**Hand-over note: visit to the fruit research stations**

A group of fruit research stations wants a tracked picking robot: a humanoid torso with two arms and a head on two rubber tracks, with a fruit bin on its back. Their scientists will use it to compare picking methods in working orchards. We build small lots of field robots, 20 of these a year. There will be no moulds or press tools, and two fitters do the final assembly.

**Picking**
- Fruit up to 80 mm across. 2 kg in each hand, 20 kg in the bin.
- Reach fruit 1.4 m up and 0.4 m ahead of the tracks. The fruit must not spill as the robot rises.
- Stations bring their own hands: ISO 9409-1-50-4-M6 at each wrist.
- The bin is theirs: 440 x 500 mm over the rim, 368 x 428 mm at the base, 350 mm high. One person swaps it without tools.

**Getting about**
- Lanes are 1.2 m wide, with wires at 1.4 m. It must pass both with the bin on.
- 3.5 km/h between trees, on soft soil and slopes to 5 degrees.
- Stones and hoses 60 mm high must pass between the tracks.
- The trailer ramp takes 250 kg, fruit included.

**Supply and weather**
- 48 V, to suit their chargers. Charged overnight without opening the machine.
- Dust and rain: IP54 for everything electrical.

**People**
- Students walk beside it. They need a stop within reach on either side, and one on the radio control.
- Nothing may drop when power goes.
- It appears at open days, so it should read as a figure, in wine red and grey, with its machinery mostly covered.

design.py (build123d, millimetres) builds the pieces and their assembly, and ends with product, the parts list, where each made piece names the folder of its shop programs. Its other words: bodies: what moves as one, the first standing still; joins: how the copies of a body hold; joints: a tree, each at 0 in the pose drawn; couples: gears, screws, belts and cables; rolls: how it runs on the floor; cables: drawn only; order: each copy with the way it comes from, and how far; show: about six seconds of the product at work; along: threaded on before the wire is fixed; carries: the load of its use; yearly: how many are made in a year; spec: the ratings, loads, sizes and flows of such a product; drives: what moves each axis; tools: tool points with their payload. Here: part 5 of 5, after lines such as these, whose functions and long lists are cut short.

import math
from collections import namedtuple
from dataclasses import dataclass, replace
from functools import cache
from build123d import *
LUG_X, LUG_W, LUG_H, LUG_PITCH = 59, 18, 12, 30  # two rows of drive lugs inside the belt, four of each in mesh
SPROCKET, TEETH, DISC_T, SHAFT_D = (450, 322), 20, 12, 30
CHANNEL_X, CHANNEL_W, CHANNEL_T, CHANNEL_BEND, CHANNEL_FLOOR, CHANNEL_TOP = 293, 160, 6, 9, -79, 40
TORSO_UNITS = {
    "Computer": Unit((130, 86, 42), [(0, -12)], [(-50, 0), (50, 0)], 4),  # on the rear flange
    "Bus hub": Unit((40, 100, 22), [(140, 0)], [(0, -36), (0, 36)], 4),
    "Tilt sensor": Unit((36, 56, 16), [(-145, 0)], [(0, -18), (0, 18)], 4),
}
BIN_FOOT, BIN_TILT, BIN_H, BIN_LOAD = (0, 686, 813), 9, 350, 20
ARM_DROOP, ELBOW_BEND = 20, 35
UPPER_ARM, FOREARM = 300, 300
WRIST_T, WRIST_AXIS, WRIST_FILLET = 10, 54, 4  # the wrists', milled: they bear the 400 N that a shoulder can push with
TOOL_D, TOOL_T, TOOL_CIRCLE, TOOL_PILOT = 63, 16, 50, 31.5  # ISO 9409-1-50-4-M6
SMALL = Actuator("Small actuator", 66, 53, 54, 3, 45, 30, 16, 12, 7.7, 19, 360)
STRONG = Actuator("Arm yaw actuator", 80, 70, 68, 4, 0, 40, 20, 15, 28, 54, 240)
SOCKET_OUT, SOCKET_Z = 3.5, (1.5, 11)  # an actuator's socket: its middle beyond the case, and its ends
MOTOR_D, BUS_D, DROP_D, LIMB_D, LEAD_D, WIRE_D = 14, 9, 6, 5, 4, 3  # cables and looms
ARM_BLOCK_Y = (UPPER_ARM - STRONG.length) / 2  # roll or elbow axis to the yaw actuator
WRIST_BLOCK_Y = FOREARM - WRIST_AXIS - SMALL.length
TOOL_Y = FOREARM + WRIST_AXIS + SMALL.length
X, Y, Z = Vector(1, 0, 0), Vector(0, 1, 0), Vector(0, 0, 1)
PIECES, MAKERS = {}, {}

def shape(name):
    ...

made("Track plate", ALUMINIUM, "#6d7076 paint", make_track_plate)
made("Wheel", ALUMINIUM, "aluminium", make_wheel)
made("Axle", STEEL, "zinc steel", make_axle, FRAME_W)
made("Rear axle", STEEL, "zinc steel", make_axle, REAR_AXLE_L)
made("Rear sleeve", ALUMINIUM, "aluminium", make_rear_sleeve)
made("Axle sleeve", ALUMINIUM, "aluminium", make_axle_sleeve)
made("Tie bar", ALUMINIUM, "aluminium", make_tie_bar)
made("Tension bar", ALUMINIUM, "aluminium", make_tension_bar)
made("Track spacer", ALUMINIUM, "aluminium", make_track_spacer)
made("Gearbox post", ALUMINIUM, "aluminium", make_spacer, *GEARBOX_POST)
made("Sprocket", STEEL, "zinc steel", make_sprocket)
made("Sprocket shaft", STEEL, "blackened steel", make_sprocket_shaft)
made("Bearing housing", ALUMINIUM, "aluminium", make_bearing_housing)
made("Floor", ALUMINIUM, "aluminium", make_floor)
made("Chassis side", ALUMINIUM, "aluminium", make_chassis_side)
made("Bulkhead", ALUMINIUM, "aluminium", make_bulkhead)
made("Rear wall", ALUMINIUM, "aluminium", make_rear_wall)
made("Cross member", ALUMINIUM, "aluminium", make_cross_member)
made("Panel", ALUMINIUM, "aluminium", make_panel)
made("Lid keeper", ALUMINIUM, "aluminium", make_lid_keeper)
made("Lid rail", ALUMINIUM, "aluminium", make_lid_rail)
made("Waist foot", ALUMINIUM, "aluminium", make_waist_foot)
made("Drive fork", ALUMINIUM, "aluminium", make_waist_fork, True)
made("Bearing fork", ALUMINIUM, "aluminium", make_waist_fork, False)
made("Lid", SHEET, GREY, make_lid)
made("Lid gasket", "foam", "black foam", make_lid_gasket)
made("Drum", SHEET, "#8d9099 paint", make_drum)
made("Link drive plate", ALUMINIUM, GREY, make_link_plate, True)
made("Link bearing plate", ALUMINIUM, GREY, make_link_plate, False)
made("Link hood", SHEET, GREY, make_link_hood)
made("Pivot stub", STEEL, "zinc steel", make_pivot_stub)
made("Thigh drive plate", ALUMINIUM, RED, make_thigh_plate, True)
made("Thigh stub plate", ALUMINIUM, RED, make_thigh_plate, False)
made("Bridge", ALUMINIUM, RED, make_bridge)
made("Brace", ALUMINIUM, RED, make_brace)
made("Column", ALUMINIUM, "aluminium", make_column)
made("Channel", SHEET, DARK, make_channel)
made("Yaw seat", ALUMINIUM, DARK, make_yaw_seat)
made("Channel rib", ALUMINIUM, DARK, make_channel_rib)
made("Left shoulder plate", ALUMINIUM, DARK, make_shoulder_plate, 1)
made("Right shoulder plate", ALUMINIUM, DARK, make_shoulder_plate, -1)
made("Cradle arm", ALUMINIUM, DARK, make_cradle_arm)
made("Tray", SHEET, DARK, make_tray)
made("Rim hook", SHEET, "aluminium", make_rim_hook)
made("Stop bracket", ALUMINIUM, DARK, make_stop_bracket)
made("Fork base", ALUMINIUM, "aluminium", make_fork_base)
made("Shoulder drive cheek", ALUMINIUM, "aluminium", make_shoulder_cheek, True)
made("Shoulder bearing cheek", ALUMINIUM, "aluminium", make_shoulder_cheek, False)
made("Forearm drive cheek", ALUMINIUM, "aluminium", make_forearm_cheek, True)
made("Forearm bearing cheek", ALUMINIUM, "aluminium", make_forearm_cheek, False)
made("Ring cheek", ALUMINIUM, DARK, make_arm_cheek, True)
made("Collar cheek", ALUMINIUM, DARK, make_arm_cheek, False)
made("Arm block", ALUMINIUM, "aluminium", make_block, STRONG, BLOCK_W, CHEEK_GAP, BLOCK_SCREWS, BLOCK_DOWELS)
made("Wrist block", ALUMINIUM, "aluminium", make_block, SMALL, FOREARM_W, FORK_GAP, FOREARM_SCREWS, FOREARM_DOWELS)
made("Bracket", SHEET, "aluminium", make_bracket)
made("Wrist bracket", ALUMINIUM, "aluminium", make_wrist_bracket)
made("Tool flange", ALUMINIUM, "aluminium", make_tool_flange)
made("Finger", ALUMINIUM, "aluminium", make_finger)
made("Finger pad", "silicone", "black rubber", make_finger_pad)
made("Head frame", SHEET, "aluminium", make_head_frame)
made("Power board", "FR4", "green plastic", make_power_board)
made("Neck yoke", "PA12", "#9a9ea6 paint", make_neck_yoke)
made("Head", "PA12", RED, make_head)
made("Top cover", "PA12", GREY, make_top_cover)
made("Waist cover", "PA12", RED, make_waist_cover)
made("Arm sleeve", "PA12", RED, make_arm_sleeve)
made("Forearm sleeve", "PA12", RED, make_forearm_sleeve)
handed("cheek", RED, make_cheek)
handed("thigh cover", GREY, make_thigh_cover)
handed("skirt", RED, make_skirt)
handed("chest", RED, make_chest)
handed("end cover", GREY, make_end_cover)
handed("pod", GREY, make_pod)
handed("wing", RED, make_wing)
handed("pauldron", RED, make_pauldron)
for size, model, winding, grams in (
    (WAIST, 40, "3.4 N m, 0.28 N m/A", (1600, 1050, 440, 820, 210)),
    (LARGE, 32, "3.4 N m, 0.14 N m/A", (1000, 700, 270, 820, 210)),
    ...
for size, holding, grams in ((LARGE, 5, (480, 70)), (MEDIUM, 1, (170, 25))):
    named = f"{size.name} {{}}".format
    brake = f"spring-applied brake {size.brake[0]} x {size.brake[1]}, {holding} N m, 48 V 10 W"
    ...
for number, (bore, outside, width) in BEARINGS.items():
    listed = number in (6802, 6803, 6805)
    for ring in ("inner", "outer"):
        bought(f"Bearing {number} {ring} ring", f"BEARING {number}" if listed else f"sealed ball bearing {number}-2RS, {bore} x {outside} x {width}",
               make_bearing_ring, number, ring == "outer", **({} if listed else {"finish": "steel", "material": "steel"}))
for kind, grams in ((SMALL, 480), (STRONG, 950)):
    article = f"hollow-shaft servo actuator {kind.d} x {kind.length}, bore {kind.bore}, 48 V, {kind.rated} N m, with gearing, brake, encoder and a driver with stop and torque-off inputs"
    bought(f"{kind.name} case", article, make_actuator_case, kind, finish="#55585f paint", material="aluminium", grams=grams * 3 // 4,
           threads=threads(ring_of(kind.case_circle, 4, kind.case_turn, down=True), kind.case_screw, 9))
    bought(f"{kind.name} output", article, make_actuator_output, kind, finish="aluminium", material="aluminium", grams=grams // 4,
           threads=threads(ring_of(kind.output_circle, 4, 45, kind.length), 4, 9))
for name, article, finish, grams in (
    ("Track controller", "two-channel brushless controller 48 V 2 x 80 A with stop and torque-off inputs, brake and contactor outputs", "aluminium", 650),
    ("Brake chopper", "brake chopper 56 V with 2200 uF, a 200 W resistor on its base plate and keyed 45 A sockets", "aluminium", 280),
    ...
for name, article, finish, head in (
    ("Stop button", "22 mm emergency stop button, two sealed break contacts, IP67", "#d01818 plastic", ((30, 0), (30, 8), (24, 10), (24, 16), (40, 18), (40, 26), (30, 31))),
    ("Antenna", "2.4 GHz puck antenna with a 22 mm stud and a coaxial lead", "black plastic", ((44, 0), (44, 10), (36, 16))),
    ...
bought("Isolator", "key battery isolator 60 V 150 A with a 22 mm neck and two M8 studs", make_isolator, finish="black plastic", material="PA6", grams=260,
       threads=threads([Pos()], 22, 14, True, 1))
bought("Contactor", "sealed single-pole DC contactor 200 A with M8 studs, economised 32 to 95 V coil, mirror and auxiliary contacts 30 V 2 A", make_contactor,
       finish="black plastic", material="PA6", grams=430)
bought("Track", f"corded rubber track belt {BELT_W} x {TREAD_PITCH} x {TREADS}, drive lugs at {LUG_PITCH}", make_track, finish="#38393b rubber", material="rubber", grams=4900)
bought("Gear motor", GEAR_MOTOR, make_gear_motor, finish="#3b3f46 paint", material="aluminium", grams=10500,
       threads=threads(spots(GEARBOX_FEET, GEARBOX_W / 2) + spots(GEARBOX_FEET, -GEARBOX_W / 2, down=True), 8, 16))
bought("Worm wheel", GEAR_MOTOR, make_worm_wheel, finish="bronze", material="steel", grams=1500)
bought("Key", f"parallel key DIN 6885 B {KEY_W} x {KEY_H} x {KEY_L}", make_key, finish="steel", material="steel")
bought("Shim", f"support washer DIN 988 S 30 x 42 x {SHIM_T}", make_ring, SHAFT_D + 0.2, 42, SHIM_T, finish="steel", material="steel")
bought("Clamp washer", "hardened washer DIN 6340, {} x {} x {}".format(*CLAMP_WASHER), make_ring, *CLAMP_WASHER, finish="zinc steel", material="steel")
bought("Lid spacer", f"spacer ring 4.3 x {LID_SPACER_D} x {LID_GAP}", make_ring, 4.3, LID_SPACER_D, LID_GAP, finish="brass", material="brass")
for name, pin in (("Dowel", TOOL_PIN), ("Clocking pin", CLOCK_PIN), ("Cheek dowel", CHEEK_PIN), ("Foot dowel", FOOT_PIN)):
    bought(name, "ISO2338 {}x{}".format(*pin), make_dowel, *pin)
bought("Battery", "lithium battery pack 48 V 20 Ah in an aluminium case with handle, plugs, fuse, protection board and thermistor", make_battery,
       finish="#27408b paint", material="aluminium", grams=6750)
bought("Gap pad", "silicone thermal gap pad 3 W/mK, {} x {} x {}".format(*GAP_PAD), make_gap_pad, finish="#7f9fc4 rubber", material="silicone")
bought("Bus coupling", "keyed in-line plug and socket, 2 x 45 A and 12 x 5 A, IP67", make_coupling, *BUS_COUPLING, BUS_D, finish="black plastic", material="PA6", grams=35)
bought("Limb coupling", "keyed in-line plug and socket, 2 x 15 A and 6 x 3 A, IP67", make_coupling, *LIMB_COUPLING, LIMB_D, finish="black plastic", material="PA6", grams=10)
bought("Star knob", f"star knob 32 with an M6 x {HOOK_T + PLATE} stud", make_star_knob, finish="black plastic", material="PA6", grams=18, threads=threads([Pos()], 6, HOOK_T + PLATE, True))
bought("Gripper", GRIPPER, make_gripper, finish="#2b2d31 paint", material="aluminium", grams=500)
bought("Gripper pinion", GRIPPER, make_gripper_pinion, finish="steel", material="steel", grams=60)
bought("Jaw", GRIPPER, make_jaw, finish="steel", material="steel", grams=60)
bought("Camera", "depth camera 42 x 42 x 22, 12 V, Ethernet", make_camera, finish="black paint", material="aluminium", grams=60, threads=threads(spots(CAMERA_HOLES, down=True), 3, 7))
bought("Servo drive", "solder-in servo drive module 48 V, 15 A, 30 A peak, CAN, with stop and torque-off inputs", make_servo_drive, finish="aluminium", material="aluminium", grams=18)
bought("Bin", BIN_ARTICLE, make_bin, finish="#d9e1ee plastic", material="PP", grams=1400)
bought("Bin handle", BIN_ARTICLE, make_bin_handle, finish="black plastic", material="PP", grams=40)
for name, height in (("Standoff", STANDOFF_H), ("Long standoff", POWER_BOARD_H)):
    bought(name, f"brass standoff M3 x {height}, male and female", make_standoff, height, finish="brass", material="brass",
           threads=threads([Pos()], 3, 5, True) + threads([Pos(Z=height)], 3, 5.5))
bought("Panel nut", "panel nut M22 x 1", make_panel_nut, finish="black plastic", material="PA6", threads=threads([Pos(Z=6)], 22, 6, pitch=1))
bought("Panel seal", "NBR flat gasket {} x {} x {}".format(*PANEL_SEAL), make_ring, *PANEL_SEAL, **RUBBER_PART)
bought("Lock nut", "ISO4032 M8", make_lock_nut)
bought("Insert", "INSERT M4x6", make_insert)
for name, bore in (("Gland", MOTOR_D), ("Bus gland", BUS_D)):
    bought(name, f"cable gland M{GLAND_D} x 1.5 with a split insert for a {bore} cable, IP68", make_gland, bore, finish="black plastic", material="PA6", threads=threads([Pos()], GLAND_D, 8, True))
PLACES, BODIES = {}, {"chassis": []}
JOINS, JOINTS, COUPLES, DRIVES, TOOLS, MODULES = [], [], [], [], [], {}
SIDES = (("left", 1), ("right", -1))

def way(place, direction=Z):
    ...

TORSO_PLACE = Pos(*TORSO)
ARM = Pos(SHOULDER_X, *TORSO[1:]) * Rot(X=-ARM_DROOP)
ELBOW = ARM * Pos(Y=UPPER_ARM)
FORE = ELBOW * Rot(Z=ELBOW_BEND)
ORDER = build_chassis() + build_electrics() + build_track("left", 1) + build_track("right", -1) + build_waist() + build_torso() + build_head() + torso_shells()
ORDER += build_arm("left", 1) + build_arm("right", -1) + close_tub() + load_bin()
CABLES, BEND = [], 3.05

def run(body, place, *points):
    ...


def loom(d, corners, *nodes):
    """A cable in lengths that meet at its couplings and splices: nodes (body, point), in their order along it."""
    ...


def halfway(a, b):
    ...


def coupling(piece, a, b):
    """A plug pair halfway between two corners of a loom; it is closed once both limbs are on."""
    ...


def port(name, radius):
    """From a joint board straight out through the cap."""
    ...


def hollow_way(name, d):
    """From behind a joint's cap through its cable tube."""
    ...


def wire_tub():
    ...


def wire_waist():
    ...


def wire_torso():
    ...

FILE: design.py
def wire_arms():
    """The left arm's looms and leads, and their mirror images."""
    mirror_of = lambda corners: [(body.replace("left", "right"), Vector(-p.X, p.Y, p.Z)) for body, p in corners]
    wrist, gap, small, strong = FORE * Pos(Y=FOREARM), WRIST_AXIS - WRIST_T - 6.5, SMALL.d / 2 + SOCKET_OUT, STRONG.d / 2 + SOCKET_OUT
    across_wrist = [(0, -gap, 0), (36, -gap, -10), (36, -gap, -46), (0, 0, -46)]
    pitch, elbow, hub = hollow_way("left shoulder pitch", LIMB_D), hollow_way("left elbow", LIMB_D), CHANNEL_FLOOR + TORSO_UNITS["Bus hub"].size[2]
    upper = run("left upper arm", ARM, (10, -70, -20), (62, -32, -15), (56, 45, -15), (0, 88, 0))
    lower = run("left lower arm", ELBOW, (0, -84, 0), (56, -45, 0), (56, 28, 0)) + [("left lower arm", elbow[0][1] + way(ELBOW, X) * 56 + way(ELBOW, Y) * 28)]
    fore = run("left forearm", FORE, (0, 0, 72), (0, 58, 72), (0, 58, 0), (0, 154, 0))
    arm, behind = pitch + run("left shoulder", ARM, (-51, 0, 0), (-51, -48, 0)) + upper + lower + elbow + fore, pitch[0][1].X
    in_wrist, in_palm = run("left wrist", wrist, *across_wrist), run("left palm", wrist * Rot(X=180), *across_wrist[::-1])
    splices = *run("left upper arm", ARM, (0, 100, 0)), *run("left lower arm", ELBOW, (56, 28, -22)), halfway(*in_wrist[2:]), halfway(*in_palm[2:])
    leads = (
        (LIMB_D, [*port("left shoulder roll", 54), splices[0]]),
        (LIMB_D, [*port("left elbow", 62), *run("left lower arm", ELBOW, (56, -50, -22)), splices[1]]),
        (WIRE_D, [splices[0], *run("left upper arm", ARM, (-strong, 94, 0), (-strong, ARM_BLOCK_Y + SOCKET_Z[0], 0))]),
        (WIRE_D, [fore[-1], *run("left forearm", FORE, (-small, 169, 0), (-small, WRIST_BLOCK_Y + SOCKET_Z[0], 0))]),
        (WIRE_D, [splices[2], *run("left wrist", wrist, (small, 0, -46), (small, 0, SOCKET_Z[0] - SMALL.length / 2))]),
        (WIRE_D, [splices[3], *run("left palm", wrist, (-small, gap, 0), (-small, WRIST_AXIS + SOCKET_Z[0], 0))]))
    for hand, start in ((list, [(behind, 0, hub)]), (mirror_of, [(140, -20, hub), (140, -20, 62), (-behind, -20, 62)])):
        plugs = [coupling("Limb coupling", *hand(ends)) for ends in (upper[1:3], lower[1:3], fore[2:])]
        loom(LIMB_D, run("torso", TORSO_PLACE, *start) + hand(arm), *plugs, *hand(splices[:2]))
        loom(LEAD_D, hand(fore[-1:] + in_wrist + in_palm + run("left hand", FORE, (0, TOOL_Y + TOOL_T - 2.5, 0))), *hand(splices[2:]))
        for d, corners in leads:
            loom(d, hand(corners), *([coupling("Limb coupling", *hand(corners[-2:]))] if d == LIMB_D else []))


wire_tub()
wire_waist()
wire_torso()
wire_arms()


def both(**moves):
    return {f"{label} {joint.replace('_', ' ')}": value for joint, value in moves.items() for label, _ in SIDES}


def drive_on(degrees):
    """Both sprockets turn, and the robot runs as far as its belts."""
    return {**both(track=degrees), "roll": degrees / 360 * TEETH * LUG_PITCH}


# The controller allows full speed only crouched and facing forward; raised or turned, the robot creeps at 0.3 m/s on slopes to 6 degrees.
# With fruit in the bin it keeps the torso upright and the waist yaw within 90 degrees.
SHOW = [
    {"move": {**drive_on(240), **both(elbow=-ELBOW_BEND), "lower waist": 10, "upper waist": 10}, "seconds": 0.8},
    {"move": {**drive_on(480), **both(shoulder_pitch=205, shoulder_roll=20), "lower waist": 45, "upper waist": 45, "neck pitch": -25}, "seconds": 1.6},
    {"move": {**both(elbow=15, arm_yaw=25, wrist_pitch=-25), "waist yaw": 20, "neck yaw": 20}, "seconds": 0.8},
    {"move": both(grip=150), "seconds": 0.3},
    {"move": both(wrist_roll=120), "seconds": 0.5},
    {"move": {**both(shoulder_pitch=81, shoulder_roll=0, arm_yaw=0, elbow=5, wrist_yaw=90, wrist_pitch=-70, wrist_roll=0), "waist yaw": 0, "neck yaw": 0, "neck pitch": 0}, "seconds": 1.6},
    {"move": both(grip=0), "seconds": 0.4},
]


def copies(name):
    return [place * shape(name) for place in PLACES[name]]


if __name__ == "__main__":
    assembly = Compound(children=[
        *copies("Track plate"),  # Track plate
        *copies("Wheel"),  # Wheel
        *copies("Axle"),  # Axle
        *copies("Rear axle"),  # Rear axle
        *copies("Rear sleeve"),  # Rear sleeve
        *copies("Axle sleeve"),  # Axle sleeve
        *copies("Tie bar"),  # Tie bar
        *copies("Tension bar"),  # Tension bar
        *copies("Track spacer"),  # Track spacer
        *copies("Gearbox post"),  # Gearbox post
        *copies("Sprocket"),  # Sprocket
        *copies("Sprocket shaft"),  # Sprocket shaft
        *copies("Bearing housing"),  # Bearing housing
        *copies("Floor"),  # Floor
        *copies("Chassis side"),  # Chassis side
        *copies("Bulkhead"),  # Bulkhead
        *copies("Rear wall"),  # Rear wall
        *copies("Cross member"),  # Cross member
        *copies("Panel"),  # Panel
        *copies("Lid keeper"),  # Lid keeper
        *copies("Lid rail"),  # Lid rail
        *copies("Waist foot"),  # Waist foot
        *copies("Drive fork"),  # Drive fork
        *copies("Bearing fork"),  # Bearing fork
        *copies("Lid"),  # Lid
        *copies("Lid gasket"),  # Lid gasket
        *copies("Drum"),  # Drum
        *copies("Link drive plate"),  # Link drive plate
        *copies("Link bearing plate"),  # Link bearing plate
        *copies("Link hood"),  # Link hood
        *copies("Pivot stub"),  # Pivot stub
        *copies("Thigh drive plate"),  # Thigh drive plate
        *copies("Thigh stub plate"),  # Thigh stub plate
        *copies("Bridge"),  # Bridge
        *copies("Brace"),  # Brace
        *copies("Column"),  # Column
        *copies("Channel"),  # Channel
        *copies("Yaw seat"),  # Yaw seat
        *copies("Channel rib"),  # Channel rib
        *copies("Left shoulder plate"),  # Left shoulder plate
        *copies("Right shoulder plate"),  # Right shoulder plate
        *copies("Cradle arm"),  # Cradle arm
        *copies("Tray"),  # Tray
        *copies("Rim hook"),  # Rim hook
        *copies("Stop bracket"),  # Stop bracket
        *copies("Fork base"),  # Fork base
        *copies("Shoulder drive cheek"),  # Shoulder drive cheek
        *copies("Shoulder bearing cheek"),  # Shoulder bearing cheek
        *copies("Forearm drive cheek"),  # Forearm drive cheek
        *copies("Forearm bearing cheek"),  # Forearm bearing cheek
        *copies("Ring cheek"),  # Ring cheek
        *copies("Collar cheek"),  # Collar cheek
        *copies("Arm block"),  # Arm block
        *copies("Wrist block"),  # Wrist block
        *copies("Bracket"),  # Bracket
        *copies("Wrist bracket"),  # Wrist bracket
        *copies("Tool flange"),  # Tool flange
        *copies("Finger"),  # Finger
        *copies("Finger pad"),  # Finger pad
        *copies("Head frame"),  # Head frame
        *copies("Power board"),  # Power board
        *copies("Neck yoke"),  # Neck yoke
        *copies("Head"),  # Head
        *copies("Top cover"),  # Top cover
        *copies("Waist cover"),  # Waist cover
        *copies("Arm sleeve"),  # Arm sleeve
        *copies("Forearm sleeve"),  # Forearm sleeve
        *copies("Left cheek"),  # Left cheek
        *copies("Right cheek"),  # Right cheek
        *copies("Left thigh cover"),  # Left thigh cover
        *copies("Right thigh cover"),  # Right thigh cover
        *copies("Left skirt"),  # Left skirt
        *copies("Right skirt"),  # Right skirt
        *copies("Left chest"),  # Left chest
        *copies("Right chest"),  # Right chest
        *copies("Left end cover"),  # Left end cover
        *copies("Right end cover"),  # Right end cover
        *copies("Left pod"),  # Left pod
        *copies("Right pod"),  # Right pod
        *copies("Left wing"),  # Left wing
        *copies("Right wing"),  # Right wing
        *copies("Left pauldron"),  # Left pauldron
        *copies("Right pauldron"),  # Right pauldron
        *copies("Waist housing"),  # Waist housing
        *copies("Waist output flange"),  # Waist output flange
        *copies("Waist rotor shaft"),  # Waist rotor shaft
        *copies("Waist cable tube"),  # Waist cable tube
        *copies("Waist tube liner"),  # Waist tube liner
        *copies("Waist flexspline"),  # Waist flexspline
        *copies("Waist circular spline"),  # Waist circular spline
        *copies("Waist wave generator"),  # Waist wave generator
        *copies("Waist stator"),  # Waist stator
        *copies("Waist rotor"),  # Waist rotor
        *copies("Large housing"),  # Large housing
        *copies("Large output flange"),  # Large output flange
        *copies("Large rotor shaft"),  # Large rotor shaft
        *copies("Large cable tube"),  # Large cable tube
        *copies("Large tube liner"),  # Large tube liner
        *copies("Large flexspline"),  # Large flexspline
        *copies("Large circular spline"),  # Large circular spline
        *copies("Large wave generator"),  # Large wave generator
        *copies("Large stator"),  # Large stator
        *copies("Large rotor"),  # Large rotor
        *copies("Medium housing"),  # Medium housing
        *copies("Medium output flange"),  # Medium output flange
        *copies("Medium rotor shaft"),  # Medium rotor shaft
        *copies("Medium cable tube"),  # Medium cable tube
        *copies("Medium tube liner"),  # Medium tube liner
        *copies("Medium flexspline"),  # Medium flexspline
        *copies("Medium circular spline"),  # Medium circular spline
        *copies("Medium wave generator"),  # Medium wave generator
        *copies("Medium stator"),  # Medium stator
        *copies("Medium rotor"),  # Medium rotor
        *copies("Large bearing plate"),  # Large bearing plate
        *copies("Large cap"),  # Large cap
        *copies("Large brake"),  # Large brake
        *copies("Large brake disc"),  # Large brake disc
        *copies("Large joint board"),  # Large joint board
        *copies("Large motor encoder"),  # Large motor encoder
        *copies("Large output encoder"),  # Large output encoder
        *copies("Medium bearing plate"),  # Medium bearing plate
        *copies("Medium cap"),  # Medium cap
        *copies("Medium brake"),  # Medium brake
        *copies("Medium brake disc"),  # Medium brake disc
        *copies("Medium joint board"),  # Medium joint board
        *copies("Medium motor encoder"),  # Medium motor encoder
        *copies("Medium output encoder"),  # Medium output encoder
        *copies("Bearing 6700 inner ring"),  # Bearing 6700 inner ring
        *copies("Bearing 6700 outer ring"),  # Bearing 6700 outer ring
        *copies("Bearing 6802 inner ring"),  # Bearing 6802 inner ring
        *copies("Bearing 6802 outer ring"),  # Bearing 6802 outer ring
        *copies("Bearing 6803 inner ring"),  # Bearing 6803 inner ring
        *copies("Bearing 6803 outer ring"),  # Bearing 6803 outer ring
        *copies("Bearing 6805 inner ring"),  # Bearing 6805 inner ring
        *copies("Bearing 6805 outer ring"),  # Bearing 6805 outer ring
        *copies("Bearing 6808 inner ring"),  # Bearing 6808 inner ring
        *copies("Bearing 6808 outer ring"),  # Bearing 6808 outer ring
        *copies("Bearing 6204 inner ring"),  # Bearing 6204 inner ring
        *copies("Bearing 6204 outer ring"),  # Bearing 6204 outer ring
        *copies("Bearing 6206 inner ring"),  # Bearing 6206 inner ring
        *copies("Bearing 6206 outer ring"),  # Bearing 6206 outer ring
        *copies("Small actuator case"),  # Small actuator case
        *copies("Small actuator output"),  # Small actuator output
        *copies("Arm yaw actuator case"),  # Arm yaw actuator case
        *copies("Arm yaw actuator output"),  # Arm yaw actuator output
        *copies("Track controller"),  # Track controller
        *copies("Brake chopper"),  # Brake chopper
        *copies("Pack combiner"),  # Pack combiner
        *copies("Precharge resistor"),  # Precharge resistor
        *copies("Main fuse"),  # Main fuse
        *copies("Bus fuse"),  # Bus fuse
        *copies("Logic fuse"),  # Logic fuse
        *copies("Safety relay"),  # Safety relay
        *copies("Radio receiver"),  # Radio receiver

        *copies("Computer"),  # Computer
        *copies("Bus hub"),  # Bus hub
        *copies("Tilt sensor"),  # Tilt sensor
        *copies("Stop button"),  # Stop button
        *copies("Antenna"),  # Antenna
        *copies("Brake release"),  # Brake release
        *copies("Charge socket"),  # Charge socket
        *copies("Isolator"),  # Isolator
        *copies("Contactor"),  # Contactor
        *copies("Track"),  # Track
        *copies("Gear motor"),  # Gear motor
        *copies("Worm wheel"),  # Worm wheel
        *copies("Key"),  # Key
        *copies("Shim"),  # Shim
        *copies("Clamp washer"),  # Clamp washer
        *copies("Lid spacer"),  # Lid spacer
        *copies("Dowel"),  # Dowel
        *copies("Clocking pin"),  # Clocking pin
        *copies("Cheek dowel"),  # Cheek dowel
        *copies("Foot dowel"),  # Foot dowel
        *copies("Battery"),  # Battery
        *copies("Gap pad"),  # Gap pad
        *copies("Bus coupling"),  # Bus coupling
        *copies("Limb coupling"),  # Limb coupling
        *copies("Star knob"),  # Star knob
        *copies("Gripper"),  # Gripper
        *copies("Gripper pinion"),  # Gripper pinion
        *copies("Jaw"),  # Jaw
        *copies("Camera"),  # Camera
        *copies("Servo drive"),  # Servo drive
        *copies("Bin"),  # Bin
        *copies("Bin handle"),  # Bin handle
        *copies("Standoff"),  # Standoff
        *copies("Long standoff"),  # Long standoff
        *copies("Panel nut"),  # Panel nut
        *copies("Panel seal"),  # Panel seal
        *copies("Lock nut"),  # Lock nut
        *copies("Insert"),  # Insert
        *copies("Gland"),  # Gland
        *copies("Bus gland"),  # Bus gland
        *copies("Screw M8x25"),  # Screw M8x25
        *copies("Sealing washer M4"),  # Sealing washer M4
        *copies("Button screw M4x16"),  # Button screw M4x16
        *copies("Screw M5x16"),  # Screw M5x16
        *copies("Screw M3x6"),  # Screw M3x6
        *copies("Bolt M8x160"),  # Bolt M8x160
        *copies("Screw M6x12"),  # Screw M6x12
        *copies("Bolt M10x35"),  # Bolt M10x35
        *copies("Bolt M10x25"),  # Bolt M10x25
        *copies("Bolt M8x20"),  # Bolt M8x20
        *copies("Bolt M8x40"),  # Bolt M8x40
        *copies("Bolt M10x180"),  # Bolt M10x180
        *copies("Screw M5x12"),  # Screw M5x12
        *copies("O-ring 106"),  # O-ring 106
        *copies("O-ring 143"),  # O-ring 143
        *copies("O-ring 104"),  # O-ring 104
        *copies("Lip seal 15"),  # Lip seal 15
        *copies("Lip seal 25"),  # Lip seal 25
        *copies("Lip seal 22"),  # Lip seal 22
        *copies("Cable bush 12x6"),  # Cable bush 12x6
        *copies("Screw M3x25"),  # Screw M3x25
        *copies("Screw M6x40"),  # Screw M6x40
        *copies("Screw M4x25"),  # Screw M4x25
        *copies("Screw M6x55"),  # Screw M6x55
        *copies("Grommet 8"),  # Grommet 8
        *copies("Screw M6x25"),  # Screw M6x25
        *copies("Button screw M4x10"),  # Button screw M4x10
        *copies("Button screw M4x8"),  # Button screw M4x8
        *copies("Button screw M4x12"),  # Button screw M4x12
        *copies("Grommet 6"),  # Grommet 6
        *copies("O-ring 118"),  # O-ring 118
        *copies("O-ring 83"),  # O-ring 83
        *copies("Screw M5x30"),  # Screw M5x30
        *copies("Screw M5x45"),  # Screw M5x45
        *copies("Screw M5x50"),  # Screw M5x50
        *copies("Screw M5x70"),  # Screw M5x70
        *copies("Screw M3x10"),  # Screw M3x10
        *copies("Screw M3x12"),  # Screw M3x12
        *copies("Screw M4x10"),  # Screw M4x10
        *copies("Screw M3x8"),  # Screw M3x8
        *copies("Screw M4x16"),  # Screw M4x16
        *copies("O-ring 75"),  # O-ring 75
        *copies("O-ring 53"),  # O-ring 53
        *copies("Lip seal 10"),  # Lip seal 10
        *copies("Lip seal 17"),  # Lip seal 17
        *copies("Lip seal 14"),  # Lip seal 14
        *copies("Cable bush 12x5"),  # Cable bush 12x5
        *copies("Screw M3x20"),  # Screw M3x20
        *copies("Screw M3x50"),  # Screw M3x50
        *copies("Screw M3x30"),  # Screw M3x30
        *copies("Screw M3x16"),  # Screw M3x16
        *copies("Screw M4x12"),  # Screw M4x12
        *copies("Screw M6x16"),  # Screw M6x16
        *copies("Screw M5x25"),  # Screw M5x25
        *copies("Screw M6x90"),  # Screw M6x90
    ])

product = {
    "name": "Tracked humanoid picking robot",
    "yearly": 20,
    "pieces": PIECES,
    "bodies": BODIES,
    "joins": JOINS,
    "joints": JOINTS,
    "couples": COUPLES,
    "rolls": {"along": [0, -1, 0], "wheels": []},  # its wheels run on the belts, and the belts on the ground
    "drives": DRIVES,
    "tools": TOOLS,
    "cables": CABLES,
    "order": ORDER,
    "show": SHOW,
    "carries": [{"on": ["Bin-1"], "newtons": 10 * BIN_LOAD}],
    "spec": {"grams": 160000, "volts": 48, "ip": 54},
}
